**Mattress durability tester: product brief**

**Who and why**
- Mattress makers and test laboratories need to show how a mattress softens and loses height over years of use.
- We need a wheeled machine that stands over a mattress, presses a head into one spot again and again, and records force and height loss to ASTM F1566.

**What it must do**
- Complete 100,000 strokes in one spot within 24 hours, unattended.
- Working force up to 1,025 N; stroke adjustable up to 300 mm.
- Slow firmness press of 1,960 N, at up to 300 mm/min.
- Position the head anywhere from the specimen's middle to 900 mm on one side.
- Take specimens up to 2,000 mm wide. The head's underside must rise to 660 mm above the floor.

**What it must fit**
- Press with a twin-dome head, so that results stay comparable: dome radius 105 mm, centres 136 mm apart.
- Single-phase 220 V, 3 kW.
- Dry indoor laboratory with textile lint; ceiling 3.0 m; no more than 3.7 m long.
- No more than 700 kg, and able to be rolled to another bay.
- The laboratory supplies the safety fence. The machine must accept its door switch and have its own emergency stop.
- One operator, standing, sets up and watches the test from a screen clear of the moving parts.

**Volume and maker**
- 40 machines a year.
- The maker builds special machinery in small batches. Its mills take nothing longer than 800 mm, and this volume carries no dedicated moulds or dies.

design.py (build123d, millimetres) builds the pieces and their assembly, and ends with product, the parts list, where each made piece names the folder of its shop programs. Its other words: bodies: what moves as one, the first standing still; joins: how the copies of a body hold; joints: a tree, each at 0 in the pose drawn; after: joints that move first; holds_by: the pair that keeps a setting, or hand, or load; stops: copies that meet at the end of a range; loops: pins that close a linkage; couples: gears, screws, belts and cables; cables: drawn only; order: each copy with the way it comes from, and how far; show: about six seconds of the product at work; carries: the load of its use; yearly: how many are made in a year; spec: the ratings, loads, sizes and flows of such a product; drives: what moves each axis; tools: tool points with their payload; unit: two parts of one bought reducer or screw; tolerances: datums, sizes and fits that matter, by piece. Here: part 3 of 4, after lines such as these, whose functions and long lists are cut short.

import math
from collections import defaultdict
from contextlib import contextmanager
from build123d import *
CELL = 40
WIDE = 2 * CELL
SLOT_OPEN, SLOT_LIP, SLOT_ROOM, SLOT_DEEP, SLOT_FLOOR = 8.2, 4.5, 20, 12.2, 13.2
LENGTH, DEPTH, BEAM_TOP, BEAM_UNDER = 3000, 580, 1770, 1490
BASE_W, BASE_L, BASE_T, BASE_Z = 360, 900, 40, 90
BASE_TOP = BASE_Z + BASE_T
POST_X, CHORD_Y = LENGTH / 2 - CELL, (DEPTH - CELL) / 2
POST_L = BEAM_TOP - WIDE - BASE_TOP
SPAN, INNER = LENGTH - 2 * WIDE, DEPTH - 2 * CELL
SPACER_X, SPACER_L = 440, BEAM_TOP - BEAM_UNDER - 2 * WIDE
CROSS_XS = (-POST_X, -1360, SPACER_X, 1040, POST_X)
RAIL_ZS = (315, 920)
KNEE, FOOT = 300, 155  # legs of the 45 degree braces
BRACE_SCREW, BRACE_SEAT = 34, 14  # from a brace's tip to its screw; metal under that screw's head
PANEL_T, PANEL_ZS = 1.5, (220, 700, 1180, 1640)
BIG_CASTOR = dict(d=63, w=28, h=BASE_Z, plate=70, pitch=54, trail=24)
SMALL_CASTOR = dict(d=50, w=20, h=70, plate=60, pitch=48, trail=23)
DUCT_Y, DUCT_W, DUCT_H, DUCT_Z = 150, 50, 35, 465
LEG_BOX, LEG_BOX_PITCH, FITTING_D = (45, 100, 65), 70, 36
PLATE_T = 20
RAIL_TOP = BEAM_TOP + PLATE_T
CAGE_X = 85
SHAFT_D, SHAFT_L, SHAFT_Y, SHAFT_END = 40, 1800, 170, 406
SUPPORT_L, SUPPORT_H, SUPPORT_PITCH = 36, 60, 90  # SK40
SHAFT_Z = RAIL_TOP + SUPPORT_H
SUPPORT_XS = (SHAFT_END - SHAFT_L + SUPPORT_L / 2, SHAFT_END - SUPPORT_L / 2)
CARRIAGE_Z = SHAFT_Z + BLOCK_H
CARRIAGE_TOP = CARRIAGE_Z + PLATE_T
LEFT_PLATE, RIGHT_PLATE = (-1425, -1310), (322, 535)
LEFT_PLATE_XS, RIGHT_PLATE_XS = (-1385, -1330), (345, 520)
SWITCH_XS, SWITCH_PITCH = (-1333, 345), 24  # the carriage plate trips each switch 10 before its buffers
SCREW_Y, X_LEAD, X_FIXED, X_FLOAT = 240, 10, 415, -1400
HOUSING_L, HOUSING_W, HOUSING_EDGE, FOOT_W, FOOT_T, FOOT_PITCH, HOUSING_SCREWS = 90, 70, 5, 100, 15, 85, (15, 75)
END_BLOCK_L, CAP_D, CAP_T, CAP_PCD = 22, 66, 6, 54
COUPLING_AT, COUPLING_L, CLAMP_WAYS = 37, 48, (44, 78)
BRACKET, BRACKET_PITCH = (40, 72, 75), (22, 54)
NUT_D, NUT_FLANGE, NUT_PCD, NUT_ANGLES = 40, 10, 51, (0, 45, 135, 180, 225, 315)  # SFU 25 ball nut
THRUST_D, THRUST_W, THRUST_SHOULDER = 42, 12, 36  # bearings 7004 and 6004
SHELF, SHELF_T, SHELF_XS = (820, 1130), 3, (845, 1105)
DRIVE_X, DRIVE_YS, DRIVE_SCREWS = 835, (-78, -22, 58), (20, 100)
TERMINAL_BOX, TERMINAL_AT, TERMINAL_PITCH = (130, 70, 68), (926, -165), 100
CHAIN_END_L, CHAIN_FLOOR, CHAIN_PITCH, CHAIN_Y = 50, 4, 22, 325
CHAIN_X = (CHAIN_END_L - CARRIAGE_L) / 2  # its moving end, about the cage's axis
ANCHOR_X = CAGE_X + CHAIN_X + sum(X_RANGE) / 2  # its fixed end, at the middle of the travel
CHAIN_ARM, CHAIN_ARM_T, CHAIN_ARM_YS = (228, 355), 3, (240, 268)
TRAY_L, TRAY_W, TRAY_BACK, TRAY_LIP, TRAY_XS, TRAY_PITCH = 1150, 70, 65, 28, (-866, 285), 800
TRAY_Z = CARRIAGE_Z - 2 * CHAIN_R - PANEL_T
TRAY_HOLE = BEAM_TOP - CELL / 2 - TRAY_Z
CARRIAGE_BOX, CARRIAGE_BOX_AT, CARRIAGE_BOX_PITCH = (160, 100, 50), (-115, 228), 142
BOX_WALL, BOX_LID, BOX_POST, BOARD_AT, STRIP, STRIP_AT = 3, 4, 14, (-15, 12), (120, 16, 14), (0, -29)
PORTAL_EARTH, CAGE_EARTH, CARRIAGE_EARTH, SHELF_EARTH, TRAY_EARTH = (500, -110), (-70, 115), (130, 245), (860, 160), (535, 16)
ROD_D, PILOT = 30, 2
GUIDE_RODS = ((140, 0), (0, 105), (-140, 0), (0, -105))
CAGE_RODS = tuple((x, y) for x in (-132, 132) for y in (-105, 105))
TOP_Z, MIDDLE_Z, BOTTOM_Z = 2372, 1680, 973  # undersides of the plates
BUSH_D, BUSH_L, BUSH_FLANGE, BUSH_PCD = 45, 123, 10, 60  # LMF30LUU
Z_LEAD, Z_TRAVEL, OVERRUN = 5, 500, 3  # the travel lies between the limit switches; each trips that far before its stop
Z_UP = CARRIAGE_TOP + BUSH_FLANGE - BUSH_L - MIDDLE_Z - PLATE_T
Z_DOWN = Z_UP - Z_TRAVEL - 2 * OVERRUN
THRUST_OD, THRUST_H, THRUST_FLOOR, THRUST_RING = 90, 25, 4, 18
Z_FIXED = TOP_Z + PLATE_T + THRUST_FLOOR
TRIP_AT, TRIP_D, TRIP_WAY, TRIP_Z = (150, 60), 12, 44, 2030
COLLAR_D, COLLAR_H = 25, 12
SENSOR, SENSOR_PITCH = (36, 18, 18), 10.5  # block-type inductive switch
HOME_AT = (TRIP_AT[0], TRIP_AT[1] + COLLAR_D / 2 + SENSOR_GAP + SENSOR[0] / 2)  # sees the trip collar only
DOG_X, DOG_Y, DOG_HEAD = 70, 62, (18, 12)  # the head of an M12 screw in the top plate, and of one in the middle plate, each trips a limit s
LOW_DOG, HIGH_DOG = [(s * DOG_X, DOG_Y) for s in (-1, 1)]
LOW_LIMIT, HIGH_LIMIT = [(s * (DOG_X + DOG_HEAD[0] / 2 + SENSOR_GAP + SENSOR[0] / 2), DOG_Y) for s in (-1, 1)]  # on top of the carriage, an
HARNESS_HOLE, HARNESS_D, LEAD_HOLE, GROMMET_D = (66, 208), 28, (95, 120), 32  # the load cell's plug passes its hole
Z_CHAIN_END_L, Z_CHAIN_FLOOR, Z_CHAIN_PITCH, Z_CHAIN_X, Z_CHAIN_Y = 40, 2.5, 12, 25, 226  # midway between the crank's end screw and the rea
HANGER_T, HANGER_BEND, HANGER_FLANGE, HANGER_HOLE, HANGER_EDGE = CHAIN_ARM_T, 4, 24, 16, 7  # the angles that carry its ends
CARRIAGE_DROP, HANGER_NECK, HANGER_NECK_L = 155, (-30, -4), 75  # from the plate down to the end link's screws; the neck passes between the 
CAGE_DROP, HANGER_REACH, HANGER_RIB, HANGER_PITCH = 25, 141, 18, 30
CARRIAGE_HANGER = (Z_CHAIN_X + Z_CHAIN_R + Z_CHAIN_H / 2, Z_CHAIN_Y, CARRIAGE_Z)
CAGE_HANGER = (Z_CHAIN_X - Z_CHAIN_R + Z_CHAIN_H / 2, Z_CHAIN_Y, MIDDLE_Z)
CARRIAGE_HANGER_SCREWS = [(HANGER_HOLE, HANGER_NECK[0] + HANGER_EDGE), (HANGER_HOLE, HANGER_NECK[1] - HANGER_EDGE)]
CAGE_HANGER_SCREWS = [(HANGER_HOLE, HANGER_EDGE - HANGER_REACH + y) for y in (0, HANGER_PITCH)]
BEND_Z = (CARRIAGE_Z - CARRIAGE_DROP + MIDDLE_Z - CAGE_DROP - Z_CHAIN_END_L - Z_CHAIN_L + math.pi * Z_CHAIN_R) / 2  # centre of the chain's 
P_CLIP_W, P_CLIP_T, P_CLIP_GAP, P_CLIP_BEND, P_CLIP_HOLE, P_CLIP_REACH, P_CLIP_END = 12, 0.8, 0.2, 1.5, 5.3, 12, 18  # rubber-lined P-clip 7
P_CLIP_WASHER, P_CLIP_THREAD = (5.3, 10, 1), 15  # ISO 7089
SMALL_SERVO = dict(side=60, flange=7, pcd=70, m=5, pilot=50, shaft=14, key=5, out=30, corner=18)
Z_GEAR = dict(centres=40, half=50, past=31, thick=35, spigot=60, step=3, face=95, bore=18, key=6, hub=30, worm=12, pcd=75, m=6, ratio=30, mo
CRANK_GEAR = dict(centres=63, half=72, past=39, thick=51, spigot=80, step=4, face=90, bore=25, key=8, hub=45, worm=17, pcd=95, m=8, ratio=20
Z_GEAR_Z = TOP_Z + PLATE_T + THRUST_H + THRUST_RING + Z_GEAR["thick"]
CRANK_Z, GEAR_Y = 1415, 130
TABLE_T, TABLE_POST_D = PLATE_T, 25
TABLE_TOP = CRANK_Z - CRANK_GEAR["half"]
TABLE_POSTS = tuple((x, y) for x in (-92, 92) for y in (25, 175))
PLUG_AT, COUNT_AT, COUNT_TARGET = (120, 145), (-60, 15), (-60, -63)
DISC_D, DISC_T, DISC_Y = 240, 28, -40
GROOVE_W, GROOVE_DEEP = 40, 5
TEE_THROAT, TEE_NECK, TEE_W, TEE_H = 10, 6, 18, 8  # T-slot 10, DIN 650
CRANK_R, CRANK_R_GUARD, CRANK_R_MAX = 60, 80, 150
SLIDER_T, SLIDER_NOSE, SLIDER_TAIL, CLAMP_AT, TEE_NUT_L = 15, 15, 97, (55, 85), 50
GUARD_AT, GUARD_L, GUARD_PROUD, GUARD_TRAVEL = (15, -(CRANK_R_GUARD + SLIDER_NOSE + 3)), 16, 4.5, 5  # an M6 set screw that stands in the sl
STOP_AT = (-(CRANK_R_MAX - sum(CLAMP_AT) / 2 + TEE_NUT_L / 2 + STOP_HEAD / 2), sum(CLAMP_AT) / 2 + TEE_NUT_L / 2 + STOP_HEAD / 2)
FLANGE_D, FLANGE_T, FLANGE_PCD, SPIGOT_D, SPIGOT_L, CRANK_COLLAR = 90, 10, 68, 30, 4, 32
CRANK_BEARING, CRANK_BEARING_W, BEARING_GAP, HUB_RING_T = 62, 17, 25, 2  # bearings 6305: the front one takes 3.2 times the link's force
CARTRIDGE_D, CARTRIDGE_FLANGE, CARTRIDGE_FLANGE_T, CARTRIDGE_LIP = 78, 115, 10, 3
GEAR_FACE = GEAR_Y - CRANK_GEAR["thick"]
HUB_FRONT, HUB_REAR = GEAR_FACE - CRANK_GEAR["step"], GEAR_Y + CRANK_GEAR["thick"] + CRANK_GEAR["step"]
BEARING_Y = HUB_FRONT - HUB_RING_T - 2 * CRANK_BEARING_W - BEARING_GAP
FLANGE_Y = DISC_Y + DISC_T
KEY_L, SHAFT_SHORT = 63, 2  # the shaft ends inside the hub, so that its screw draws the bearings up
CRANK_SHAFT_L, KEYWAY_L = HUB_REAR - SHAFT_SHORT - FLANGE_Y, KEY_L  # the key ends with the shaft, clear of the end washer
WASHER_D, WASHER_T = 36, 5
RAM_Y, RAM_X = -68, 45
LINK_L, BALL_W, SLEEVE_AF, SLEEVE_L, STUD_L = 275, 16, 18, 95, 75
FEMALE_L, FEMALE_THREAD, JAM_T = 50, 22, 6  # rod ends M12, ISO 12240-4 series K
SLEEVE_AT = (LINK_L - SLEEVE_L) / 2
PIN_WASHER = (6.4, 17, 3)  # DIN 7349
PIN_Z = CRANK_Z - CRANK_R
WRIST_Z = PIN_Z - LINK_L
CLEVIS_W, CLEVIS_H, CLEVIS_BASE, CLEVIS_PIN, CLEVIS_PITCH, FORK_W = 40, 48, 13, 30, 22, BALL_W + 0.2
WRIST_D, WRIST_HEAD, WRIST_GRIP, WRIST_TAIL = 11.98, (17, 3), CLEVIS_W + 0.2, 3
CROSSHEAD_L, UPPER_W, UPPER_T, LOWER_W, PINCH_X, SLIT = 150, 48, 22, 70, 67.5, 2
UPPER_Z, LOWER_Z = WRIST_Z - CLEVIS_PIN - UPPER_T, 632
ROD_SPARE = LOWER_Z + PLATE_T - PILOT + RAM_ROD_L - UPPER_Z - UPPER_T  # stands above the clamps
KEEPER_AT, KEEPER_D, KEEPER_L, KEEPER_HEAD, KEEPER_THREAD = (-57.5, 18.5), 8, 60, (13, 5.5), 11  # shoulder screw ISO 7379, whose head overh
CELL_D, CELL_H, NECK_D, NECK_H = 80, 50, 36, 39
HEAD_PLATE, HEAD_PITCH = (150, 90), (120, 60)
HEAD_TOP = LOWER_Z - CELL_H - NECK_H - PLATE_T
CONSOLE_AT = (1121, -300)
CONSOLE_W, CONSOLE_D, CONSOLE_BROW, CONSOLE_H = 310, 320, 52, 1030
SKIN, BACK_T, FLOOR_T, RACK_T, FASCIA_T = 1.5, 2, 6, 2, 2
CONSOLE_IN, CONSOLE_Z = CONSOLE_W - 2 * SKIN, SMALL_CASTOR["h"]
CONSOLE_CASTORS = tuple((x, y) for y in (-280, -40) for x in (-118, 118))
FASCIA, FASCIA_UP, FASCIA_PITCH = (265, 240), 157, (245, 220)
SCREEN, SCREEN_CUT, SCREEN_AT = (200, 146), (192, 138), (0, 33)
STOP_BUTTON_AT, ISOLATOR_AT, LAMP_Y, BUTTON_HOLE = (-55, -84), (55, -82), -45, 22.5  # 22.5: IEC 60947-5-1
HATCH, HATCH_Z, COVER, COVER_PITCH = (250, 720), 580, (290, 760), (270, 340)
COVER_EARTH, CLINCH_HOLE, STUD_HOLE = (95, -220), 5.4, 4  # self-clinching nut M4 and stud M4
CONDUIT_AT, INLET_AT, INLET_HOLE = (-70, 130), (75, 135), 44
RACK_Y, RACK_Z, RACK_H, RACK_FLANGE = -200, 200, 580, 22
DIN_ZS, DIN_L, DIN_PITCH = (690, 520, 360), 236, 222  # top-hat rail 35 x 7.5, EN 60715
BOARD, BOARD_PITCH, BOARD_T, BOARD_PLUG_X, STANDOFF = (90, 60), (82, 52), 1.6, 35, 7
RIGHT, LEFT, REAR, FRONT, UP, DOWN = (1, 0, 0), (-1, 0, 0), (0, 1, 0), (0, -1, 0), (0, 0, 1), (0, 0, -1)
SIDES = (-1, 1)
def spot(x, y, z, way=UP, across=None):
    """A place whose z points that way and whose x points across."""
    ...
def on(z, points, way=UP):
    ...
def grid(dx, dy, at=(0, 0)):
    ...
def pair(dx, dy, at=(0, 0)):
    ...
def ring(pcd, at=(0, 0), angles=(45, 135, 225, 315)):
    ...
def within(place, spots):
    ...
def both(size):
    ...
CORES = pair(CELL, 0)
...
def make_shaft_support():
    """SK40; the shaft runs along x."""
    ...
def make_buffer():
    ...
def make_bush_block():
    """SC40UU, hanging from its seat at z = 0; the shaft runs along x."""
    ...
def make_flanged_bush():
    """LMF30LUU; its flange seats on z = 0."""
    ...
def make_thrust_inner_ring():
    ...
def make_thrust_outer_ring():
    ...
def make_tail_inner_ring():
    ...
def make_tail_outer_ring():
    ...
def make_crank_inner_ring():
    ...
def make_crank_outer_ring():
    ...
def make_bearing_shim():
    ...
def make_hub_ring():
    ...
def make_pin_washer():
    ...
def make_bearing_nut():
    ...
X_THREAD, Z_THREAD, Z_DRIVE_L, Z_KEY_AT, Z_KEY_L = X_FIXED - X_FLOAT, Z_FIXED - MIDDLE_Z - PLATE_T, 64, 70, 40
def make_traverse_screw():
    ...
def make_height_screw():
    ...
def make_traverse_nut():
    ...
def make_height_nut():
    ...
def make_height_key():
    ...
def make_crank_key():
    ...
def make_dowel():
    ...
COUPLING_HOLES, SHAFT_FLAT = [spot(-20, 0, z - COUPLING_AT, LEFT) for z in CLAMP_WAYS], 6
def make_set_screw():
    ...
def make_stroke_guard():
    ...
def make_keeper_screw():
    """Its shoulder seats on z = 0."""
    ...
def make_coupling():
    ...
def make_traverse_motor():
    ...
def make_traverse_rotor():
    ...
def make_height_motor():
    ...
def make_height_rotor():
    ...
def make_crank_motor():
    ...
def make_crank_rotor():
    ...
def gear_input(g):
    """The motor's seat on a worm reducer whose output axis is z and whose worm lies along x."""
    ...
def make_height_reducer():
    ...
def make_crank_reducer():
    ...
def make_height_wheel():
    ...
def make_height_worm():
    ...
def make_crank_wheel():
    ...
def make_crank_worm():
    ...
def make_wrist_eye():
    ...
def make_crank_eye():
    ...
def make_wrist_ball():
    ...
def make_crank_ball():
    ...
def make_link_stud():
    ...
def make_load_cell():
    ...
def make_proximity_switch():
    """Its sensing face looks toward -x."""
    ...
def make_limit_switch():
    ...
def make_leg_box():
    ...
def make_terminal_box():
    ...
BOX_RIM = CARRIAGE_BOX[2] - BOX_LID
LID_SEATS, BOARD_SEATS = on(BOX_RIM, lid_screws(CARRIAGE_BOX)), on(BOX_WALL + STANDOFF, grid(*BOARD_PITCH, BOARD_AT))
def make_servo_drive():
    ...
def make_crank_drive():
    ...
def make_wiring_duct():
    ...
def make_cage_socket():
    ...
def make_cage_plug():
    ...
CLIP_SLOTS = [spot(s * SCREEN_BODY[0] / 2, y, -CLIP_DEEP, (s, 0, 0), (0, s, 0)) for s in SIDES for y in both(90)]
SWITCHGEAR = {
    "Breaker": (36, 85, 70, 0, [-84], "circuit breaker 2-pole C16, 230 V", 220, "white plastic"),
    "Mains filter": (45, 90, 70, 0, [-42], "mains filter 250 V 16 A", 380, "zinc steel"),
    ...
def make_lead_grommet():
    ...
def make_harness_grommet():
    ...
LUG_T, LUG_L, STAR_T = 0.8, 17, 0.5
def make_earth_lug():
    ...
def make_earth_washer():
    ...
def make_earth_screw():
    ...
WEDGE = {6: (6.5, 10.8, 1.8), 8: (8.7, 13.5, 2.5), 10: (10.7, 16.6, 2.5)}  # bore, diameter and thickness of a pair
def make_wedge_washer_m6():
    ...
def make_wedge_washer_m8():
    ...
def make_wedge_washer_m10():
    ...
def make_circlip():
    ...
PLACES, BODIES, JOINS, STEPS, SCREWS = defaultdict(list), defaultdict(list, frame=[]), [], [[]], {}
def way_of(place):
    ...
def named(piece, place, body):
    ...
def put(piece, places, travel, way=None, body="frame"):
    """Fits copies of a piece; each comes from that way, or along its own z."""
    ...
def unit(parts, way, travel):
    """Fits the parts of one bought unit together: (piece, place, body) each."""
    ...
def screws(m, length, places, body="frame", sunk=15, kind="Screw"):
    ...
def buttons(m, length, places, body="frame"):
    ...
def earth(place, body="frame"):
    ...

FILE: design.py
def locked(m, length, places, body):
    """Screws on wedge-lock washers. All other screws of the three drives, the cage and the ram go in with medium-strength threadlocker."""
    put(f"Wedge washer M{m}", places, 15, body=body)
    screws(m, length, [p * Pos(0, 0, WEDGE[m][2]) for p in places], body)


def clinch(piece, places, sheet, body="frame"):
    JOINS.extend([name, sheet, "press"] for name in put(piece, places, 15, way_of(places[0] * Rot(0 if piece == "Clinch nut" else 180, 0, 0)), body))


def stud_earth(place, thickness):
    """Star washer, lug and nut on the stud at that place, whose sheet is masked there."""
    for piece, z in (("Earth washer", 0), ("Earth lug", STAR_T), ("Nut M4", STAR_T + LUG_T)):
        put(piece, [place * Pos(0, 0, thickness + z)], 15)


def hang(piece, at, drop, flange_screws, body):
    """Screws a chain hanger, with its clinch nuts, under its plate."""
    place = CAGE * Pos(*at)
    with aside(piece.lower(), DOWN, 30):
        (sheet,) = put(piece, [place], 30, body=body)
        clinch("Clinch nut", within(place, hanger_nuts(drop)), sheet, body)
    buttons(4, 12, within(place, on(-HANGER_T, flange_screws, DOWN)), body)


def bow_clip(body):
    """Holds one end of the height motor's bow. Its screw goes in with threadlocker, as do the height chain's and its hangers'."""
    clip = BOW_CLIPS[body]
    unit([("P-clip band", clip, body), ("P-clip liner", clip, body)], way_of(clip), 20)
    washer = clip * Pos(P_CLIP_REACH, 0, 2 * P_CLIP_T + P_CLIP_GAP)
    put("Washer M5", [washer], 15, body=body)
    screws(5, 16, [washer * Pos(0, 0, P_CLIP_WASHER[2])], body)


def down(places, depth):
    return [p * Pos(0, 0, -depth) for p in places]


def connectors(place, mouths, length):
    screws(8, length, down(within(place, mouths), SLOT_DEEP))


@contextmanager
def aside(name, way=None, travel=None, path=None):
    STEPS.append([])
    yield
    steps = STEPS.pop()
    STEPS[-1] += [{"group": name, "steps": steps}, {"put": ["@" + name], **({"path": path} if path else {"from": list(way), "travel": travel})}]


def castors(kind, size, places):
    for place in places:
        wheel = place * spot(-size["trail"], 0, size["d"] / 2 - size["h"], REAR)
        unit([(kind + " fork", place, "frame"), (kind + " wheel", wheel, "frame")], DOWN, 20)

def bearing(kind, place, inner, outer, way, travel):
    return unit([(kind + " inner ring", place, inner), (kind + " outer ring", place, outer)], way, travel)


def slanted(middle, back, axis, depth, across):
    back, axis = Vector(back).normalized(), Vector(axis).normalized()
    return Location(Plane(Vector(middle) - back * depth / 2, back if across else back.cross(axis), axis))


POSTS = {(s, t): spot(s * POST_X, t * CHORD_Y, BASE_TOP, UP, (s, 0, 0)) for s in SIDES for t in SIDES}
KNEES = {(s, t): slanted((s * (SPAN - KNEE) / 2, t * CHORD_Y, BEAM_UNDER - KNEE / 2), (-s, 0, -1), (-s, 0, 1), WIDE, True) for s, t in POSTS}
FEET = {(s, t): slanted((s * POST_X, t * (DEPTH + FOOT) / 2, BASE_TOP + FOOT / 2), (0, t, 1), (0, -t, 1), CELL, False) for s, t in POSTS}
PANELS = {s: spot(s * LENGTH / 2, 0, BASE_TOP, (s, 0, 0), (0, s, 0)) for s in SIDES}
CAGE, CONSOLE = Pos(CAGE_X, 0, 0), Pos(*CONSOLE_AT, 0)
ISOLATOR_PLACE = CONSOLE * DESK * Pos(*ISOLATOR_AT, FASCIA_T)
X_AXIS = spot(X_FIXED, SCREW_Y, SHAFT_Z, RIGHT)
Z_REDUCER, CRANK_REDUCER = CAGE * Pos(0, 0, Z_GEAR_Z), spot(CAGE_X, GEAR_Y, CRANK_Z, REAR, DOWN)
SHELF_BOX, SIGNAL_BOX = Pos(*TERMINAL_AT, BEAM_TOP + SHELF_T), CAGE * Pos(*CARRIAGE_BOX_AT, CARRIAGE_TOP)
AMPLIFIER = SIGNAL_BOX * Pos(*BOARD_AT, BOX_WALL + STANDOFF)
CHAIN_ENDS = {"frame": spot(ANCHOR_X, CHAIN_Y, TRAY_Z + SKIN), "carriage": CAGE * spot(CHAIN_X, CHAIN_Y, CARRIAGE_Z)}
Z_CHAIN_ENDS = {"carriage": CAGE * Pos(*CARRIAGE_HANGER) * spot(0, 0, -CARRIAGE_DROP, LEFT, UP), "cage": CAGE * Pos(*CAGE_HANGER) * spot(0, 0, -CAGE_DROP, LEFT, UP)}
Z_CHAIN_BEND = CAGE * Pos(Z_CHAIN_X, Z_CHAIN_Y, BEND_Z)
BOW_CLIPS = {body: CAGE * Pos(0, 0, z) * screw * Pos(-P_CLIP_REACH, 0) for body, z, screw in (("carriage", CARRIAGE_Z, CARRIAGE_CLIP), ("cage", TOP_Z, CAGE_CLIP))}
CRANK_AXIS, DISC = spot(CAGE_X, 0, CRANK_Z, REAR, LEFT), spot(CAGE_X, FLANGE_Y, CRANK_Z, FRONT)
GUARD = DISC * Pos(*GUARD_AT, DISC_T - GROOVE_DEEP + GUARD_PROUD)


def caged(z, points, way=UP):
    return within(CAGE, on(z, points, way))


def build_leg(s):
    base = spot(s * POST_X, 0, BASE_Z)
    put("Base plate", [base], 50)
    put("Post", [POSTS[s, t] for t in SIDES], 50)
    screws(8, 60, within(base, on(0, BASE_POSTS, DOWN)))
    braced = [KNEES[s, t] * KNEE_SEATS[0] for t in SIDES] + [FEET[s, t] * seat_ for t in SIDES for seat_ in FOOT_SEATS[2:]]
    put("Slot nut M8", down(braced, BRACE_SEAT + SLOT_LIP), POST_L, UP)
    put("Slot nut M6", [PANELS[s] * spot(x, y, -SLOT_LIP, UP, REAR) for x, y in PANEL_HOLES], POST_L, UP)
    put("Leg rail", [spot(s * (POST_X - CELL / 2), -INNER / 2, z, REAR) for z in RAIL_ZS], 60, (-s, 0, 0))
    for t in SIDES:
        connectors(POSTS[s, t], flatwise(POST_RAIL_POINTS, s * t), 50)
        put("Foot brace", [FEET[s, t]], 80, (0, t, 1))
        screws(8, 25, within(FEET[s, t], FOOT_SEATS), sunk=35)
    castors("Castor", BIG_CASTOR, [base * spot(x, y, 0, UP, RIGHT if x > 0 else LEFT) for x, y in BASE_CASTORS])
    buttons(6, 12, within(base, on(-2, [p for c in BASE_CASTORS for p in grid(BIG_CASTOR["pitch"], BIG_CASTOR["pitch"], c)], DOWN)))
    for x, y in BASE_FEET:
        with aside(f"foot {len(PLACES['Levelling foot']) + 1}", DOWN, 30):
            put("Levelling foot", [base * Pos(x, y, -BASE_Z)], 30)
            put("Jam nut", [base * Pos(x, y, -JAM_T)], 30)


def close_slot(name, place, profile):
    JOINS.append([*put(name, [place], 20), profile, "clamp"])  # it snaps in


def build_portal():
    with aside("left leg", UP, 50):
        build_leg(-1)
    for t, name in zip(SIDES, ("front", "rear")):
        with aside(name + " lower chord", RIGHT, 50):
            chord = spot(-SPAN / 2, t * CHORD_Y, BEAM_UNDER + CELL, RIGHT, UP)
            put("Lower chord", [chord], 50)
            for s in SIDES:
                put("Slot nut M8", down([KNEES[s, t] * KNEE_SEATS[1]], BRACE_SEAT + SLOT_LIP), KNEE, (s, 0, 0))
            put("Chord spacer", [spot(s * SPACER_X, t * CHORD_Y, BEAM_UNDER + WIDE) for s in SIDES], 50)
            connectors(chord, LOWER_CHORD_HOLES, 90)
        connectors(POSTS[-1, t], POST_CHORD_HOLES, 90)
    with aside("right leg", RIGHT, 300):
        build_leg(1)
    for t in SIDES:
        connectors(POSTS[1, t], POST_CHORD_HOLES, 90)
    for s, t in POSTS:
        put("Knee brace", [KNEES[s, t]], 100, (-s, 0, -1))
        screws(8, 25, within(KNEES[s, t], KNEE_SEATS), sunk=35)
    chords = {t: spot(-LENGTH / 2, t * CHORD_Y, BEAM_TOP - CELL, RIGHT, UP) for t in SIDES}
    put("Top chord", chords.values(), 50, UP)
    put("Slot nut M8", on(BEAM_TOP - SLOT_LIP, [(x, t * CHORD_Y) for x in LEFT_PLATE_XS + RIGHT_PLATE_XS for t in SIDES]), LENGTH, RIGHT)
    put("Slot nut M6", on(BEAM_TOP - SLOT_LIP, SHELF_SCREWS) + down(TRAY_SCREWS, SKIN + SLOT_LIP), LENGTH, RIGHT)
    put("Cross member", [spot(x, -INNER / 2, BEAM_TOP - CELL, REAR, UP) for x in CROSS_XS], 100, UP)
    for t in SIDES:
        connectors(chords[t], TOP_CHORD_HOLES, 90)
        connectors(chords[t], flatwise(TOP_CHORD_POINTS, -t), 50)
    for t in SIDES:
        face, y = (0, t, 0), t * DEPTH / 2
        for c, _ in CORES:
            if t < 0 or c < 0:  # the cable trays hang in the fourth
                close_slot("Top chord strip", spot(0, y, BEAM_TOP - CELL + c, face), f"Top chord-{(t + 3) // 2}")
            close_slot("Lower chord strip", spot(0, y, BEAM_UNDER + CELL + c, face), f"Lower chord-{(t + 3) // 2}")
            for s in SIDES:
                k = s + (t + 5) // 2
                close_slot("Post strip", spot(s * POST_X + c, y, BASE_TOP + (POST_L + FOOT) / 2, face, UP), f"Post-{k}")
                knee = KNEES[s, t] * Pos(c, 0, 0)
                close_slot("Long knee strip" if c > 0 else "Short knee strip", spot(knee.position.X, y, knee.position.Z, face, way_of(knee)), f"Knee brace-{k}")
                close_slot("Foot strip", FEET[s, t] * spot(c, CELL / 2, 0, REAR, UP), f"Foot brace-{k}")
    put("Left panel", [PANELS[-1]], 50)
    put("Right panel", [PANELS[1]], 50)
    for s in SIDES:
        buttons(6, 12, within(PANELS[s], on(PANEL_T, PANEL_HOLES)))
    put("Leg box", [PANELS[1] * Pos(*LEG_BOX_AT, PANEL_T)], 50)
    buttons(4, 10, within(PANELS[1], on(0, pair(LEG_BOX_PITCH, 0, LEG_BOX_AT), DOWN)))
    put("Wiring duct", [spot(LENGTH / 2 + PANEL_T, DUCT_Y, DUCT_Z)], 50, RIGHT)
    JOINS.append(["Wiring duct-1", "Right panel-1", "glue"])  # self-adhesive


TRAY_SCREWS = [spot(x + dx, DEPTH / 2 + SKIN, TRAY_Z + TRAY_HOLE, REAR) for x in TRAY_XS for dx in both(TRAY_PITCH)]


def build_traverse():
    for k, (name, ends, xs) in enumerate((("Left rail plate", LEFT_PLATE, LEFT_PLATE_XS), ("Right rail plate", RIGHT_PLATE, RIGHT_PLATE_XS))):
        with aside(name.lower(), UP, 50):
            put(name, [spot(ends[0], 0, BEAM_TOP)], 50)
            put("Limit switch", [spot(SWITCH_XS[k], 0, RAIL_TOP)], 30)
            screws(5, 25, on(BEAM_TOP + 5.5, pair(0, SWITCH_PITCH, (SWITCH_XS[k], 0)), DOWN))
        screws(8, 30, on(RAIL_TOP, [(x, t * CHORD_Y) for x in xs for t in SIDES]))
    earth(spot(*PORTAL_EARTH, RAIL_TOP, UP, LEFT))
    with aside("carriage", UP, 150):
        put("Carriage plate", caged(CARRIAGE_Z, [(0, 0)]), 50, body="carriage")
        put("Flanged bush", caged(CARRIAGE_TOP, GUIDE_RODS), BUSH_L, body="carriage")
        screws(6, 20, caged(CARRIAGE_TOP + 4, GUIDE_BUSH_SCREWS), "carriage")
        earth(CAGE * spot(*CARRIAGE_EARTH, CARRIAGE_TOP), "carriage")
        JOINS.append([*put("Harness grommet", caged(CARRIAGE_TOP, [HARNESS_HOLE]), 30, body="carriage"), "Carriage plate-1", "press"])
        for switch in (CAGE * spot(*HOME_AT, CARRIAGE_TOP, UP, REAR), CAGE * spot(*LOW_LIMIT, CARRIAGE_TOP, UP, LEFT), CAGE * spot(*HIGH_LIMIT, CARRIAGE_Z, DOWN)):
            put("Proximity switch", [switch], 30, body="carriage")
            screws(3, 25, within(switch, on(SENSOR[2], pair(0, SENSOR_PITCH))), "carriage")
        put("Chain arm", caged(CARRIAGE_Z - CHAIN_ARM_T, [(CHAIN_X, 0)]), 30, DOWN, "carriage")
        buttons(6, 14, caged(CARRIAGE_Z - CHAIN_ARM_T, CHAIN_ARM_SCREWS, DOWN), "carriage")
        hang("Carriage hanger", CARRIAGE_HANGER, CARRIAGE_DROP, CARRIAGE_HANGER_SCREWS, "carriage")
        put("Nut bracket", [spot(CAGE_X - BRACKET[0] / 2, SCREW_Y, SHAFT_Z, RIGHT, UP)], 30, DOWN, "carriage")
        screws(8, 25, caged(CARRIAGE_TOP - 7, grid(*BRACKET_PITCH, (0, SCREW_Y))), "carriage")
        nut = spot(CAGE_X - BRACKET[0] / 2, SCREW_Y, SHAFT_Z, LEFT, UP)
        unit([("Traverse screw", X_AXIS, "traverse screw"), ("Traverse nut", nut, "carriage")], LEFT, 750)
        screws(6, 20, within(nut, on(NUT_FLANGE, NUT_HOLES)), "carriage")
        inner, _ = bearing("Tail", spot(X_FLOAT - THRUST_W, SCREW_Y, SHAFT_Z, RIGHT), "traverse screw", "frame", LEFT, 30)
        JOINS.append([inner, "Traverse screw-1", "press"])
        put("Bush block", caged(CARRIAGE_Z, BLOCKS), 100, DOWN, "carriage")
        screws(10, 30, caged(CARRIAGE_TOP - 10.5, BLOCK_SCREWS), "carriage")
        shafts = put("Traverse shaft", [spot(SHAFT_END - SHAFT_L, t * SHAFT_Y, SHAFT_Z, RIGHT) for t in SIDES], 650, LEFT)
        for x, s in zip(SUPPORT_XS, SIDES):
            inward = (-s, 0, 0)
            rings = put("Buffer", [spot(x - s * SUPPORT_L / 2, t * SHAFT_Y, SHAFT_Z, inward) for t in SIDES], 70, (s, 0, 0))
            supports = put("Shaft support", [spot(x, t * SHAFT_Y, RAIL_TOP) for t in SIDES], 40, (s, 0, 0))
            screws(8, 45, [spot(x, t * SHAFT_Y - 21.5, RAIL_TOP + 87, FRONT) for t in SIDES])
            JOINS.extend([[a, b, "clamp"] for a, b in zip(supports, shafts)] + [[a, b, "press"] for a, b in zip(rings, shafts)])
        put("Bearing cap", down([X_AXIS], CAP_T), 80)
        for z in (0, THRUST_W):
            bearing("Thrust", X_AXIS * Pos(0, 0, z), "traverse screw", "frame", RIGHT, 70)
        put("Bearing nut", [X_AXIS * Pos(0, 0, 2 * THRUST_W)], 50, body="traverse screw")  # tightened in the open; the housing then goes over it
        with aside("drive housing", RIGHT, 100):
            put("Drive housing", [X_AXIS], 50)
            put("Bearing shim", [X_AXIS * Pos(0, 0, 2 * THRUST_W)], 40, LEFT)
        screws(5, 16, within(X_AXIS, on(-CAP_T, ring(CAP_PCD), DOWN)))
        put("Coupling", [spot(X_FIXED + COUPLING_AT, SCREW_Y, SHAFT_Z, RIGHT, DOWN)], 70, body="traverse screw")
        motor = spot(X_FIXED + HOUSING_L, SCREW_Y, SHAFT_Z, LEFT, UP)
        unit([("Traverse motor", motor, "frame"), ("Traverse rotor", motor, "traverse screw")], RIGHT, 50)
        screws(5, 16, within(motor, on(-SMALL_SERVO["flange"], ring(SMALL_SERVO["pcd"]), DOWN)))
        put("Set screw", [X_AXIS * spot(0, r + 10, z, REAR) for r, z in zip((SHAFT_FLAT, SMALL_SERVO["shaft"] / 2), CLAMP_WAYS)], 40, body="traverse screw")
        put("End block", [spot(X_FLOAT - END_BLOCK_L, SCREW_Y, SHAFT_Z, RIGHT)], 30, LEFT)
    screws(10, 30, on(RAIL_TOP + FOOT_T, [p for x in SUPPORT_XS for t in SIDES for p in pair(0, SUPPORT_PITCH, (x, t * SHAFT_Y))]))
    screws(8, 30, on(RAIL_TOP + FOOT_T, END_BLOCK_SCREWS + HOUSING_FOOT_SCREWS))


def gearmotor(name, place, g, rotor):
    seat_, size = place * gear_input(g) * Rot(0, 180, 0), g["motor"]
    unit([(name + " motor", seat_, "cage"), (name + " rotor", seat_, rotor)], way_of(place * gear_input(g)), size["out"] + 15)
    screws(size["m"], 16 if size["m"] == 5 else 20, within(seat_, on(-size["flange"], ring(size["pcd"]), DOWN)), "cage")


def limit_dog(name, length, plate, reach):
    """A screw whose head's top stands that far from a plate, locked by a nut."""
    with aside(name, way_of(plate), 30):
        screws(12, length, [plate * Pos(0, 0, reach - DOG_HEAD[1])], "cage")
        put("Jam nut", [plate], 30, way_of(plate * Rot(180, 0, 0)), "cage")


def build_cage():
    with aside("middle plate", DOWN, 150):
        put("Middle plate", caged(MIDDLE_Z, [(0, 0)]), 50, body="cage")
        earth(CAGE * spot(*CAGE_EARTH, MIDDLE_Z, DOWN, FRONT), "cage")
        hang("Cage hanger", CAGE_HANGER, CAGE_DROP, CAGE_HANGER_SCREWS, "cage")
        limit_dog("high dog", 90, CAGE * spot(*HIGH_DOG, MIDDLE_Z + PLATE_T), CARRIAGE_Z - SENSOR[2] / 2 - (MIDDLE_Z + PLATE_T + Z_UP - OVERRUN))
        put("Cage rod", caged(BOTTOM_Z + PLATE_T - PILOT, CAGE_RODS), 30, DOWN, "cage")
        screws(10, 30, caged(MIDDLE_Z + PLATE_T - 10.5, CAGE_RODS), "cage")
    put("Guide rod", caged(MIDDLE_Z + PLATE_T - PILOT, GUIDE_RODS), 250, body="cage")
    screws(10, 30, caged(MIDDLE_Z + 10.5, GUIDE_RODS, DOWN), "cage")
    inner, _ = bearing("Tail", CAGE * Pos(0, 0, MIDDLE_Z + PLATE_T - THRUST_W), "height screw", "cage", UP, 30)
    JOINS.append([inner, "Height screw-1", "press"])
    unit([("Height screw", CAGE * Pos(0, 0, Z_FIXED), "height screw"), ("Height nut", CAGE * Pos(0, 0, CARRIAGE_TOP), "carriage")], UP, 260)
    screws(6, 25, caged(CARRIAGE_TOP + NUT_FLANGE, NUT_HOLES), "carriage")
    with aside("trip rod", UP, 260):
        put("Trip rod", caged(MIDDLE_Z + PLATE_T, [TRIP_AT]), 50, body="cage")
        collar = CAGE * spot(*TRIP_AT, TRIP_Z)  # the home mark
        put("Trip collar", [collar], TRIP_ROD_L, body="cage")
        screws(4, 8, [collar * spot(TRIP_D / 2 + 8, 0, COLLAR_H / 2, RIGHT)], "cage")
    screws(6, 30, caged(MIDDLE_Z + 6.5, [TRIP_AT], DOWN), "cage")
    with aside("top plate", UP, 150):
        put("Top plate", caged(TOP_Z, [(0, 0)]), 50, body="cage")
        limit_dog("low dog", 50, CAGE * spot(*LOW_DOG, TOP_Z, DOWN), TOP_Z + Z_DOWN + OVERRUN - CARRIAGE_TOP - SENSOR[2] / 2)
    screws(10, 30, caged(TOP_Z + PLATE_T - 10.5, GUIDE_RODS), "cage")
    screws(6, 30, caged(TOP_Z + PLATE_T - 6.5, [TRIP_AT]), "cage")
    put("Thrust housing", caged(TOP_Z + PLATE_T, [(0, 0)]), 200, body="cage")
    for z in (0, THRUST_W):
        bearing("Thrust", CAGE * Pos(0, 0, Z_FIXED + z), "height screw", "cage", UP, 120)
    put("Bearing nut", caged(Z_FIXED + 2 * THRUST_W, [(0, 0)]), 100, body="height screw")
    put("Bearing shim", caged(Z_FIXED + 2 * THRUST_W, [(0, 0)]), 100, body="cage")
    put("Thrust ring", caged(TOP_Z + PLATE_T + THRUST_H, [(0, 0)]), 100, body="cage")
    screws(5, 50, caged(TOP_Z + PLATE_T + THRUST_H + THRUST_RING - 5.5, RING_SCREWS), "cage")
    put("Height key", [spot(CAGE_X, Z_GEAR["bore"] / 2 - 3.5, Z_FIXED + Z_KEY_AT, REAR, UP)], 20, body="height screw")
    unit([("Height reducer", Z_REDUCER, "cage"), ("Height wheel", Z_REDUCER, "height screw"), ("Height worm", Z_REDUCER * gear_input(Z_GEAR), "height rotor")], UP, 100)
    screws(6, 75, caged(TOP_Z, ring(Z_GEAR["pcd"]), DOWN), "cage")
    gearmotor("Height", Z_REDUCER, Z_GEAR, "height rotor")


def along_crank(y):
    return CRANK_AXIS * Pos(0, 0, y)


def build_crank():
    put("Bottom plate", caged(BOTTOM_Z, [(0, 0)]), 50, body="cage")
    put("Flanged bush", caged(BOTTOM_Z + PLATE_T, RAM_RODS), BUSH_L, body="cage")
    screws(6, 20, caged(BOTTOM_Z + PLATE_T + 4, RAM_BUSH_SCREWS), "cage")
    JOINS.append([*put("Lead grommet", caged(BOTTOM_Z + PLATE_T, [LEAD_HOLE]), 30, body="cage"), "Bottom plate-1", "press"])
    put("Table post", caged(BOTTOM_Z + PLATE_T - PILOT, TABLE_POSTS), 30, body="cage")
    screws(10, 30, caged(BOTTOM_Z + 10.5, TABLE_POSTS, DOWN), "cage")
    put("Drive table", caged(TABLE_TOP - TABLE_T, [(0, 0)]), 30, body="cage")
    screws(10, 30, caged(TABLE_TOP - 10.5, TABLE_POSTS), "cage")
    switch = CAGE * spot(*COUNT_AT, TABLE_TOP, UP, REAR)
    put("Proximity switch", [switch], 30, body="cage")
    screws(3, 25, within(switch, on(SENSOR[2], pair(0, SENSOR_PITCH))), "cage")
    put("Cage socket", caged(TABLE_TOP, [PLUG_AT]), 60, body="cage")
    put("Cage plug", caged(TABLE_TOP - TABLE_T, [PLUG_AT]), 30, DOWN, "cage")
    unit([("Crank reducer", CRANK_REDUCER, "cage"), ("Crank wheel", along_crank(GEAR_Y), "crank"), ("Crank worm", CRANK_REDUCER * gear_input(CRANK_GEAR), "crank rotor")], UP, 120)
    screws(8, 35, caged(TABLE_TOP - TABLE_T, TABLE_GEAR_SCREWS, DOWN), "cage")
    put("Bearing cartridge", [along_crank(BEARING_Y - CARTRIDGE_LIP)], 100, FRONT, "cage")
    screws(8, 25, within(along_crank(GEAR_FACE - CARTRIDGE_FLANGE_T), on(0, ring(CRANK_GEAR["pcd"]), DOWN)), "cage", 50)
    with aside("crank", FRONT, 330):
        put("Crank disc", [DISC], 50, body="crank")
        put("Dowel", [DISC * Pos(*DOWEL_AT, -FLANGE_T)], 30, REAR, "crank")
        JOINS.append(["Dowel-1", "Crank disc-1", "press"])
        put("Crank shaft", [along_crank(FLANGE_Y)], 30, body="crank")
        screws(8, 25, within(along_crank(FLANGE_Y + FLANGE_T), on(0, ring(FLANGE_PCD))), "crank")
        front, _ = bearing("Crank", along_crank(BEARING_Y), "crank", "cage", REAR, CRANK_SHAFT_L)
        put("Inner spacer", [along_crank(BEARING_Y + CRANK_BEARING_W)], CRANK_SHAFT_L, body="crank")
        rear, _ = bearing("Crank", along_crank(BEARING_Y + CRANK_BEARING_W + BEARING_GAP), "crank", "cage", REAR, CRANK_SHAFT_L)
        JOINS.extend([inner, "Crank shaft-1", "press"] for inner in (front, rear))
        put("Hub ring", [along_crank(HUB_FRONT - HUB_RING_T)], CRANK_SHAFT_L, body="crank")
        put("Stroke guard", [GUARD], 30, body="stroke guard")
        screws(6, 10, [DISC * spot(*COUNT_TARGET, 0, DOWN)], "crank")
        put("Tee nut", [DISC * Pos(0, sum(CLAMP_AT) / 2 - CRANK_R, TEE_FLOOR + TEE_H)], DISC_D, UP, "slider")
        screws(5, 8, within(DISC, on(TEE_FLOOR, [(0, y) for y in STOP_AT])), "crank", 25)
        slider = DISC * Pos(0, -CRANK_R, DISC_T - GROOVE_DEEP)
        with aside("slider", FRONT, 30):
            put("Crank slider", [slider], 30, body="slider")
            JOINS.append([*put("Crank pin", [slider * Pos(0, 0, PIN_SINK)], 50, REAR, "slider"), "Crank slider-1", "press"])
        locked(8, 20, within(slider, on(SLIDER_T - SLIDER_SINK, [(0, y) for y in CLAMP_AT])), "slider")
    put("Crank key", [spot(CAGE_X, HUB_REAR - SHAFT_SHORT - KEY_L / 2, CRANK_Z + CRANK_GEAR["bore"] / 2 - KEYWAY_DEEP, UP, REAR)], 80, REAR, "crank")
    put("End washer", [along_crank(HUB_REAR)], 30, body="crank")
    locked(10, 25, [along_crank(HUB_REAR + WASHER_T)], "crank")
    gearmotor("Crank", CRANK_REDUCER, CRANK_GEAR, "crank rotor")


def build_ram():
    ram = Pos(CAGE_X, RAM_Y, 0)
    with aside("link", FRONT, 60):
        put("Link sleeve", [ram * Pos(0, 0, WRIST_Z + SLEEVE_AT)], 50, body="turnbuckle")
        put("Link stud", [ram * Pos(0, 0, PIN_Z - FEMALE_L + FEMALE_THREAD)], 40, body="link")
        put("Jam nut", [ram * Pos(0, 0, PIN_Z - SLEEVE_AT)], STUD_L, body="turnbuckle")
        unit([("Crank eye", ram * Pos(0, 0, PIN_Z), "link"), ("Crank ball", ram * Pos(0, 0, PIN_Z), "slider")], UP, 40)
        put("Left-hand stud", [ram * spot(0, 0, WRIST_Z + FEMALE_L - FEMALE_THREAD, DOWN)], 40, body="link foot")
        put("Left-hand nut", [ram * spot(0, 0, WRIST_Z + SLEEVE_AT, DOWN)], STUD_L, body="turnbuckle")
        unit([("Wrist eye", ram * spot(0, 0, WRIST_Z, DOWN), "link foot"), ("Wrist ball", ram * spot(0, 0, WRIST_Z, DOWN), "crosshead")], DOWN, 40)
    put("Pin washer", [ram * spot(0, -BALL_W / 2, PIN_Z, FRONT)], 20, body="slider")
    locked(6, 16, [ram * spot(0, -BALL_W / 2 - PIN_WASHER[2], PIN_Z, FRONT)], "slider")
    with aside("crosshead", path=[[0, 0, -23], [33, 0, 0], [0, -120, 0]]):
        put("Upper crosshead", [ram * Pos(0, 0, UPPER_Z)], 50, body="crosshead")
        put("Clevis", [ram * Pos(0, 0, UPPER_Z + UPPER_T)], 30, body="crosshead")
        screws(8, 25, within(ram, on(UPPER_Z + 8.5, pair(CLEVIS_PITCH, 0), DOWN)), "crosshead")
    wrist = ram * spot(0, -CLEVIS_W / 2, WRIST_Z, REAR)
    put("Wrist pin", [wrist], 50, FRONT, "crosshead")
    JOINS.append([*put("Circlip", [wrist * Pos(0, 0, WRIST_GRIP + 0.05)], 10, body="crosshead"), "Wrist pin-1", "snap"])
    with aside("ram", DOWN, 250):
        put("Lower crosshead", [ram * Pos(0, 0, LOWER_Z)], 50, body="ram")
        put("Ram rod", caged(LOWER_Z + PLATE_T - PILOT, RAM_RODS), 30, body="ram")
        screws(10, 30, caged(LOWER_Z + 10.5, RAM_RODS, DOWN), "ram")
    locked(6, 30, [ram * spot(x, PINCH_SINK - UPPER_W / 2, UPPER_Z + UPPER_T / 2, FRONT) for x in both(2 * PINCH_X)], "crosshead")
    put("End washer", caged(UPPER_Z + UPPER_T + ROD_SPARE, RAM_RODS), 20, body="ram")  # they catch the ram when its clamps are slack
    screws(10, 25, caged(UPPER_Z + UPPER_T + ROD_SPARE + WASHER_T, RAM_RODS), "ram")
    put("Keeper screw", [ram * Pos(*KEEPER_AT, UPPER_Z + UPPER_T)], 20, body="crosshead")
    with aside("head", DOWN, 50):
        put("Load cell", [ram * Pos(0, 0, LOWER_Z - CELL_H)], 50, body="ram")
        put("Head neck", [ram * Pos(0, 0, HEAD_TOP + PLATE_T)], 30, DOWN, "ram")
        put("Head plate", [ram * Pos(0, 0, HEAD_TOP)], 30, DOWN, "ram")
        screws(12, 60, [ram * spot(0, 0, HEAD_TOP + 12.5, DOWN)], "ram")
        put("Ram head", [ram * Pos(0, 0, HEAD_TOP)], 30, DOWN, "ram")
        screws(8, 35, within(ram, on(HEAD_TOP + PLATE_T - 8.5, grid(*HEAD_PITCH))), "ram")
    screws(12, 35, [ram * Pos(0, 0, LOWER_Z + PLATE_T)], "ram")

def build_shelf():
    top = BEAM_TOP + SHELF_T
    with aside("shelf", UP, 50):
        put("Drive shelf", [spot(SHELF[0], 0, BEAM_TOP)], 50)
        clinch("Earth stud", [spot(*SHELF_EARTH, BEAM_TOP)], "Drive shelf-1")
        stud_earth(spot(*SHELF_EARTH, BEAM_TOP), SHELF_T)
        put("Servo drive", on(top, [(DRIVE_X, y) for y in DRIVE_YS[:2]]), 30)
        put("Crank drive", on(top, [(DRIVE_X, DRIVE_YS[2])]), 30)
        put("Terminal box", [SHELF_BOX], 30)
        buttons(4, 10, on(BEAM_TOP, SHELF_UNIT_SCREWS, DOWN))
    buttons(6, 14, on(top, SHELF_SCREWS))
    for k, x in enumerate(TRAY_XS, 1):
        with aside(f"tray {k}", REAR, 50):
            (tray,) = put("Cable tray", [spot(x, DEPTH / 2, TRAY_Z)], 50)
            stud = spot(x + TRAY_EARTH[0], DEPTH / 2 + TRAY_W - SKIN, TRAY_Z + TRAY_EARTH[1], REAR, LEFT)
            clinch("Earth stud", [stud], tray)
            stud_earth(stud, SKIN)
    buttons(6, 12, TRAY_SCREWS)


def build_harness():
    unit([("Chain fixed end", CHAIN_ENDS["frame"], "frame"), ("Chain moving end", CHAIN_ENDS["carriage"], "carriage")], UP, 70)
    for (body, end), sheet in zip(CHAIN_ENDS.items(), (SKIN, CHAIN_ARM_T)):
        buttons(4, 12, within(end, on(CHAIN_FLOOR, pair(0, CHAIN_PITCH))), body)
        put("Nut M4", within(end, on(-sheet, pair(0, CHAIN_PITCH), DOWN)), 15, body=body)
    unit([("Height chain fixed end", Z_CHAIN_ENDS["carriage"], "carriage"), ("Height chain bend", Z_CHAIN_BEND, "chain bend"), ("Height chain moving end", Z_CHAIN_ENDS["cage"], "cage")], LEFT, 30)
    for body, end in Z_CHAIN_ENDS.items():
        names = buttons(4, 10, within(end, on(Z_CHAIN_FLOOR, pair(0, Z_CHAIN_PITCH))), body)
        STEPS[-1][-1] = {"put": names, "path": [[-40, 0, 0], [0, 0, (BEAM_TOP + BEAM_UNDER) / 2 - end.position.Z], [0, 200, 0]]}  # in between the rear chords
    for body in BOW_CLIPS:
        bow_clip(body)
    put("Carriage box", [SIGNAL_BOX], 30, body="carriage")
    buttons(4, 12, within(SIGNAL_BOX, on(BOX_WALL, pair(CARRIAGE_BOX_PITCH, 0))), "carriage")
    put("Amplifier board", [AMPLIFIER], 60, body="carriage")
    buttons(3, 6, within(AMPLIFIER, on(BOARD_T, grid(*BOARD_PITCH))), "carriage")
    put("Carriage box lid", [SIGNAL_BOX * Pos(0, 0, BOX_RIM)], 30, body="carriage")
    buttons(4, 12, within(SIGNAL_BOX * Pos(0, 0, BOX_LID), LID_SEATS), "carriage")


def through_hatch(piece, place, off=20, *more):
    """Comes in by the console's hatch, and at last along its own axis."""
    moves = [Vector(way_of(place)) * off, *more]
    start = sum(moves, place.position)
    across = Vector(CONSOLE_AT[0] - start.X, 0, min(max(start.Z, HATCH_Z - 250), HATCH_Z + 290) - start.Z)
    STEPS[-1].append({"put": [named(piece, place, "frame")], "path": [*map(list, moves), list(across), [0, CONSOLE_AT[1] + 100 - start.Y, 0]]})
    return STEPS[-1][-1]["put"][0]


def build_console():
    desk, rack, back = CONSOLE * DESK, CONSOLE * spot(0, RACK_Y, RACK_Z), CONSOLE * spot(0, 0, 0, FRONT)
    rack_stud, cover = rack * spot(EARTH_AT[0], -RACK_T, EARTH_AT[1], REAR, UP), CONSOLE * spot(0, SKIN, HATCH_Z, FRONT)
    with aside("console shell", UP, 50):
        put("Console floor", [CONSOLE * Pos(0, 0, CONSOLE_Z)], 50)
        for x, way in ((-CONSOLE_W / 2, LEFT), (CONSOLE_IN / 2, RIGHT)):
            put("Console side", [CONSOLE * spot(x, 0, 0, RIGHT)], 50, way)
        with aside("rack", REAR, 250):
            put("Console rack", [rack], 50)
            clinch("Clinch nut", [rack * spot(x, -RACK_T, z, FRONT) for x, z in RACK_RAIL_HOLES], "Console rack-1")
            clinch("Earth stud", [rack_stud], "Console rack-1")
        put("Console front", [CONSOLE], 400, FRONT)
        with aside("back", REAR, 50):
            put("Console back", [back], 50)
            clinch("Clinch nut", within(back, on(BACK_T, [(x, HATCH_Z + z) for x, z in COVER_SCREWS] + grid(52, 52, INLET_AT))), "Console back-1")
    JOINS.extend([f"Console {part}-1", f"Console side-{k}", "weld"] for part in ("floor", "rack", "front", "back") for k in (1, 2))  # TIG, ground flush
    castors("Console castor", SMALL_CASTOR, within(CONSOLE, on(CONSOLE_Z, CONSOLE_CASTORS)))
    buttons(6, 8, within(CONSOLE, on(CONSOLE_Z - 2, CONSOLE_CASTOR_SCREWS, DOWN)))
    put("Fascia", [desk], 30)
    buttons(4, 10, within(desk, on(FASCIA_T, grid(*FASCIA_PITCH))))
    for x, y in grid(*FASCIA_PITCH):
        through_hatch("Nut M4", desk * spot(x, y, -SKIN, DOWN))
    front = desk * Pos(0, 0, FASCIA_T)
    unit([(name, front * Pos(*SCREEN_AT), "frame") for name in ("Touch panel", "Touch glass")], way_of(desk), 50)
    JOINS.append(["Touch glass-1", "Touch panel-1", "glue"])
    for slot in CLIP_SLOTS:
        clip = through_hatch("Panel clip", front * Pos(*SCREEN_AT) * slot, 8, Vector(way_of(desk)) * -50)
        JOINS.append([clip, "Touch panel-1", "clamp"])
    put("Stop button", [front * Pos(*STOP_BUTTON_AT)], 30)
    unit([("Isolator plate", ISOLATOR_PLACE, "frame"), ("Isolator knob", ISOLATOR_PLACE, "isolator knob")], way_of(desk), 30)
    for name, at in (("Stop contacts", STOP_BUTTON_AT), ("Isolator switch", ISOLATOR_AT)):
        through_hatch(name, desk * Pos(*at, -SKIN), -20)
    put("Signal lamp", [CONSOLE * Pos(0, LAMP_Y, CONSOLE_H)], 30)
    through_hatch("Panel nut", CONSOLE * spot(0, LAMP_Y, CONSOLE_H - SKIN, DOWN))
    put("Conduit gland", [back * spot(*CONDUIT_AT, 0, DOWN)], 30)
    through_hatch("Gland nut", back * spot(*CONDUIT_AT, BACK_T))
    inlet = back * spot(*INLET_AT, 0, DOWN)
    put("Mains inlet", [inlet], 30)
    buttons(4, 10, within(inlet, on(5, grid(52, 52))))
    for k, z in enumerate(DIN_ZS):
        rail = CONSOLE * spot(0, RACK_Y, z, REAR)
        with aside(f"rail {k + 1}", REAR, 250):
            (held,) = put("Top hat rail", [rail], 30)
            for name in reversed([n for n, row in SWITCHGEAR.items() if row[3] == k]):
                for x in reversed(SWITCHGEAR[name][4]):
                    JOINS.append([*put(name, [rail * Pos(x, 0, 0)], DIN_L + 80, LEFT), held, "clamp"])  # by its own clip
        buttons(4, 6, within(rail, on(1, pair(DIN_PITCH, 0))))
    stud_earth(rack_stud, RACK_T)
    with aside("cover", REAR, 30):
        put("Service cover", [cover], 30)
        cover_stud = cover * spot(*COVER_EARTH, 0, UP, FRONT)
        clinch("Earth stud", [cover_stud], "Service cover-1")
        stud_earth(cover_stud, SKIN)
    buttons(4, 6, [CONSOLE * spot(x, SKIN, HATCH_Z + z, REAR) for x, z in COVER_SCREWS])


build_portal()
build_traverse()
build_cage()
with aside("crank drive", DOWN, 760):
    build_crank()
screws(10, 30, caged(BOTTOM_Z + 10.5, CAGE_RODS, DOWN), "cage")
build_ram()
build_shelf()
build_harness()
STEPS[-1].append({"put": [named("Conduit", Pos(), "frame")], "path": [[-260, 0, 0], [0, -900, 0]]})
with aside("console", FRONT, 500):
    build_console()
JOINS.extend([fitting, "Conduit-1", "press"] for fitting in ("Leg box-1", "Conduit gland-1"))  # the fittings' claw rings catch in the corrugations of a limp hose


def copies(piece, shape):
    return [place * shape for place in PLACES[piece]]


if __name__ == "__main__":
    assembly = Compound(children=[
        *copies("Base plate", make_base_plate()),  # Base plate
        *copies("Post", make_post()),  # Post
        *copies("Screw M8x60", make_cap_screw(8, 60)),  # Screw M8x60
        *copies("Slot nut M8", make_slot_nut_m8()),  # Slot nut M8
        *copies("Slot nut M6", make_slot_nut_m6()),  # Slot nut M6
        *copies("Leg rail", make_leg_rail()),  # Leg rail
        *copies("Screw M8x50", make_cap_screw(8, 50)),  # Screw M8x50
        *copies("Foot brace", make_foot_brace()),  # Foot brace
        *copies("Screw M8x25", make_cap_screw(8, 25)),  # Screw M8x25
        *copies("Castor fork", make_castor_fork()),  # Castor fork
        *copies("Castor wheel", make_castor_wheel()),  # Castor wheel
        *copies("Button screw M6x12", make_button_screw(6, 12)),  # Button screw M6x12
        *copies("Levelling foot", make_levelling_foot()),  # Levelling foot
        *copies("Jam nut", make_jam_nut()),  # Jam nut
        *copies("Lower chord", make_lower_chord()),  # Lower chord
        *copies("Chord spacer", make_chord_spacer()),  # Chord spacer
        *copies("Screw M8x90", make_cap_screw(8, 90)),  # Screw M8x90
        *copies("Knee brace", make_knee_brace()),  # Knee brace
        *copies("Top chord", make_top_chord()),  # Top chord
        *copies("Cross member", make_cross_member()),  # Cross member
        *copies("Top chord strip", make_slot_strip("Top chord strip")),  # Top chord strip
        *copies("Lower chord strip", make_slot_strip("Lower chord strip")),  # Lower chord strip
        *copies("Post strip", make_slot_strip("Post strip")),  # Post strip
        *copies("Short knee strip", make_slot_strip("Short knee strip")),  # Short knee strip
        *copies("Foot strip", make_slot_strip("Foot strip")),  # Foot strip
        *copies("Long knee strip", make_slot_strip("Long knee strip")),  # Long knee strip
        *copies("Left panel", make_left_panel()),  # Left panel
        *copies("Right panel", make_right_panel()),  # Right panel
        *copies("Leg box", make_leg_box()),  # Leg box
        *copies("Button screw M4x10", make_button_screw(4, 10)),  # Button screw M4x10
        *copies("Wiring duct", make_wiring_duct()),  # Wiring duct
        *copies("Left rail plate", make_left_rail_plate()),  # Left rail plate
        *copies("Limit switch", make_limit_switch()),  # Limit switch
        *copies("Screw M5x25", make_cap_screw(5, 25)),  # Screw M5x25
        *copies("Screw M8x30", make_cap_screw(8, 30)),  # Screw M8x30
        *copies("Right rail plate", make_right_rail_plate()),  # Right rail plate
        *copies("Earth washer", make_earth_washer()),  # Earth washer
        *copies("Earth lug", make_earth_lug()),  # Earth lug
        *copies("Earth screw", make_earth_screw()),  # Earth screw
        *copies("Carriage plate", make_carriage_plate()),  # Carriage plate
        *copies("Flanged bush", make_flanged_bush()),  # Flanged bush
        *copies("Screw M6x20", make_cap_screw(6, 20)),  # Screw M6x20
        *copies("Harness grommet", make_harness_grommet()),  # Harness grommet
        *copies("Proximity switch", make_proximity_switch()),  # Proximity switch
        *copies("Screw M3x25", make_cap_screw(3, 25)),  # Screw M3x25
        *copies("Nut bracket", make_nut_bracket()),  # Nut bracket
        *copies("Traverse screw", make_traverse_screw()),  # Traverse screw
        *copies("Traverse nut", make_traverse_nut()),  # Traverse nut
        *copies("Bush block", make_bush_block()),  # Bush block
        *copies("Screw M10x30", make_cap_screw(10, 30)),  # Screw M10x30
        *copies("Traverse shaft", make_traverse_shaft()),  # Traverse shaft
        *copies("Buffer", make_buffer()),  # Buffer
        *copies("Shaft support", make_shaft_support()),  # Shaft support
        *copies("Screw M8x45", make_cap_screw(8, 45)),  # Screw M8x45
        *copies("Drive housing", make_drive_housing()),  # Drive housing
        *copies("Thrust inner ring", make_thrust_inner_ring()),  # Thrust inner ring
        *copies("Thrust outer ring", make_thrust_outer_ring()),  # Thrust outer ring
        *copies("Bearing cap", make_bearing_cap()),  # Bearing cap
        *copies("Screw M5x16", make_cap_screw(5, 16)),  # Screw M5x16
        *copies("Bearing nut", make_bearing_nut()),  # Bearing nut
        *copies("Bearing shim", make_bearing_shim()),  # Bearing shim
        *copies("Coupling", make_coupling()),  # Coupling
        *copies("Traverse motor", make_traverse_motor()),  # Traverse motor
        *copies("Traverse rotor", make_traverse_rotor()),  # Traverse rotor
        *copies("Set screw", make_set_screw()),  # Set screw
        *copies("Tail inner ring", make_tail_inner_ring()),  # Tail inner ring
        *copies("Tail outer ring", make_tail_outer_ring()),  # Tail outer ring
        *copies("End block", make_end_block()),  # End block
        *copies("Middle plate", make_middle_plate()),  # Middle plate
        *copies("Screw M12x90", make_cap_screw(12, 90)),  # Screw M12x90
        *copies("Cage rod", make_cage_rod()),  # Cage rod
        *copies("Guide rod", make_guide_rod()),  # Guide rod
        *copies("Height screw", make_height_screw()),  # Height screw
        *copies("Height nut", make_height_nut()),  # Height nut
        *copies("Screw M6x25", make_cap_screw(6, 25)),  # Screw M6x25
        *copies("Trip rod", make_trip_rod()),  # Trip rod
        *copies("Trip collar", make_trip_collar()),  # Trip collar
        *copies("Screw M4x8", make_cap_screw(4, 8)),  # Screw M4x8
        *copies("Screw M6x30", make_cap_screw(6, 30)),  # Screw M6x30
        *copies("Top plate", make_top_plate()),  # Top plate
        *copies("Screw M12x50", make_cap_screw(12, 50)),  # Screw M12x50
        *copies("Thrust housing", make_thrust_housing()),  # Thrust housing
        *copies("Thrust ring", make_thrust_ring()),  # Thrust ring
        *copies("Screw M5x50", make_cap_screw(5, 50)),  # Screw M5x50
        *copies("Height key", make_height_key()),  # Height key
        *copies("Height reducer", make_height_reducer()),  # Height reducer
        *copies("Height wheel", make_height_wheel()),  # Height wheel
        *copies("Height worm", make_height_worm()),  # Height worm
        *copies("Screw M6x75", make_cap_screw(6, 75)),  # Screw M6x75
        *copies("Height motor", make_height_motor()),  # Height motor
        *copies("Height rotor", make_height_rotor()),  # Height rotor
        *copies("Bottom plate", make_bottom_plate()),  # Bottom plate
        *copies("Lead grommet", make_lead_grommet()),  # Lead grommet
        *copies("Table post", make_table_post()),  # Table post
        *copies("Drive table", make_drive_table()),  # Drive table
        *copies("Cage socket", make_cage_socket()),  # Cage socket
        *copies("Cage plug", make_cage_plug()),  # Cage plug
        *copies("Crank reducer", make_crank_reducer()),  # Crank reducer
        *copies("Crank wheel", make_crank_wheel()),  # Crank wheel
        *copies("Crank worm", make_crank_worm()),  # Crank worm
        *copies("Screw M8x35", make_cap_screw(8, 35)),  # Screw M8x35
        *copies("Bearing cartridge", make_bearing_cartridge()),  # Bearing cartridge
        *copies("Crank inner ring", make_crank_inner_ring()),  # Crank inner ring
        *copies("Crank outer ring", make_crank_outer_ring()),  # Crank outer ring
        *copies("Inner spacer", make_inner_spacer()),  # Inner spacer
        *copies("Hub ring", make_hub_ring()),  # Hub ring
        *copies("Crank disc", make_crank_disc()),  # Crank disc
        *copies("Dowel", make_dowel()),  # Dowel
        *copies("Crank shaft", make_crank_shaft()),  # Crank shaft
        *copies("Stroke guard", make_stroke_guard()),  # Stroke guard
        *copies("Screw M6x10", make_cap_screw(6, 10)),  # Screw M6x10
        *copies("Tee nut", make_tee_nut()),  # Tee nut
        *copies("Screw M5x8", make_cap_screw(5, 8)),  # Screw M5x8
        *copies("Crank slider", make_crank_slider()),  # Crank slider
        *copies("Crank pin", make_crank_pin()),  # Crank pin
        *copies("Wedge washer M8", make_wedge_washer_m8()),  # Wedge washer M8
        *copies("Screw M8x20", make_cap_screw(8, 20)),  # Screw M8x20
        *copies("Crank key", make_crank_key()),  # Crank key
        *copies("End washer", make_end_washer()),  # End washer
        *copies("Wedge washer M10", make_wedge_washer_m10()),  # Wedge washer M10
        *copies("Screw M10x25", make_cap_screw(10, 25)),  # Screw M10x25
        *copies("Crank motor", make_crank_motor()),  # Crank motor
        *copies("Crank rotor", make_crank_rotor()),  # Crank rotor
        *copies("Lower crosshead", make_lower_crosshead()),  # Lower crosshead
        *copies("Ram rod", make_ram_rod()),  # Ram rod
        *copies("Upper crosshead", make_upper_crosshead()),  # Upper crosshead
        *copies("Clevis", make_clevis()),  # Clevis
        *copies("Wedge washer M6", make_wedge_washer_m6()),  # Wedge washer M6
        *copies("Link sleeve", make_link_sleeve()),  # Link sleeve
        *copies("Wrist eye", make_wrist_eye()),  # Wrist eye
        *copies("Wrist ball", make_wrist_ball()),  # Wrist ball
        *copies("Link stud", make_link_stud()),  # Link stud
        *copies("Left-hand stud", make_link_stud()),  # Left-hand stud
        *copies("Left-hand nut", make_jam_nut()),  # Left-hand nut
        *copies("Crank eye", make_crank_eye()),  # Crank eye
        *copies("Crank ball", make_crank_ball()),  # Crank ball
        *copies("Pin washer", make_pin_washer()),  # Pin washer
        *copies("Screw M6x16", make_cap_screw(6, 16)),  # Screw M6x16
        *copies("Wrist pin", make_wrist_pin()),  # Wrist pin
        *copies("Circlip", make_circlip()),  # Circlip
        *copies("Keeper screw", make_keeper_screw()),  # Keeper screw
        *copies("Load cell", make_load_cell()),  # Load cell
        *copies("Head neck", make_head_neck()),  # Head neck
        *copies("Head plate", make_head_plate()),  # Head plate
        *copies("Screw M12x60", make_cap_screw(12, 60)),  # Screw M12x60
        *copies("Ram head", make_ram_head()),  # Ram head
        *copies("Screw M12x35", make_cap_screw(12, 35)),  # Screw M12x35
        *copies("Drive shelf", make_drive_shelf()),  # Drive shelf
        *copies("Servo drive", make_servo_drive()),  # Servo drive
        *copies("Crank drive", make_crank_drive()),  # Crank drive
        *copies("Terminal box", make_terminal_box()),  # Terminal box
        *copies("Button screw M6x14", make_button_screw(6, 14)),  # Button screw M6x14
        *copies("Cable tray", make_cable_tray()),  # Cable tray
        *copies("Chain arm", make_chain_arm()),  # Chain arm
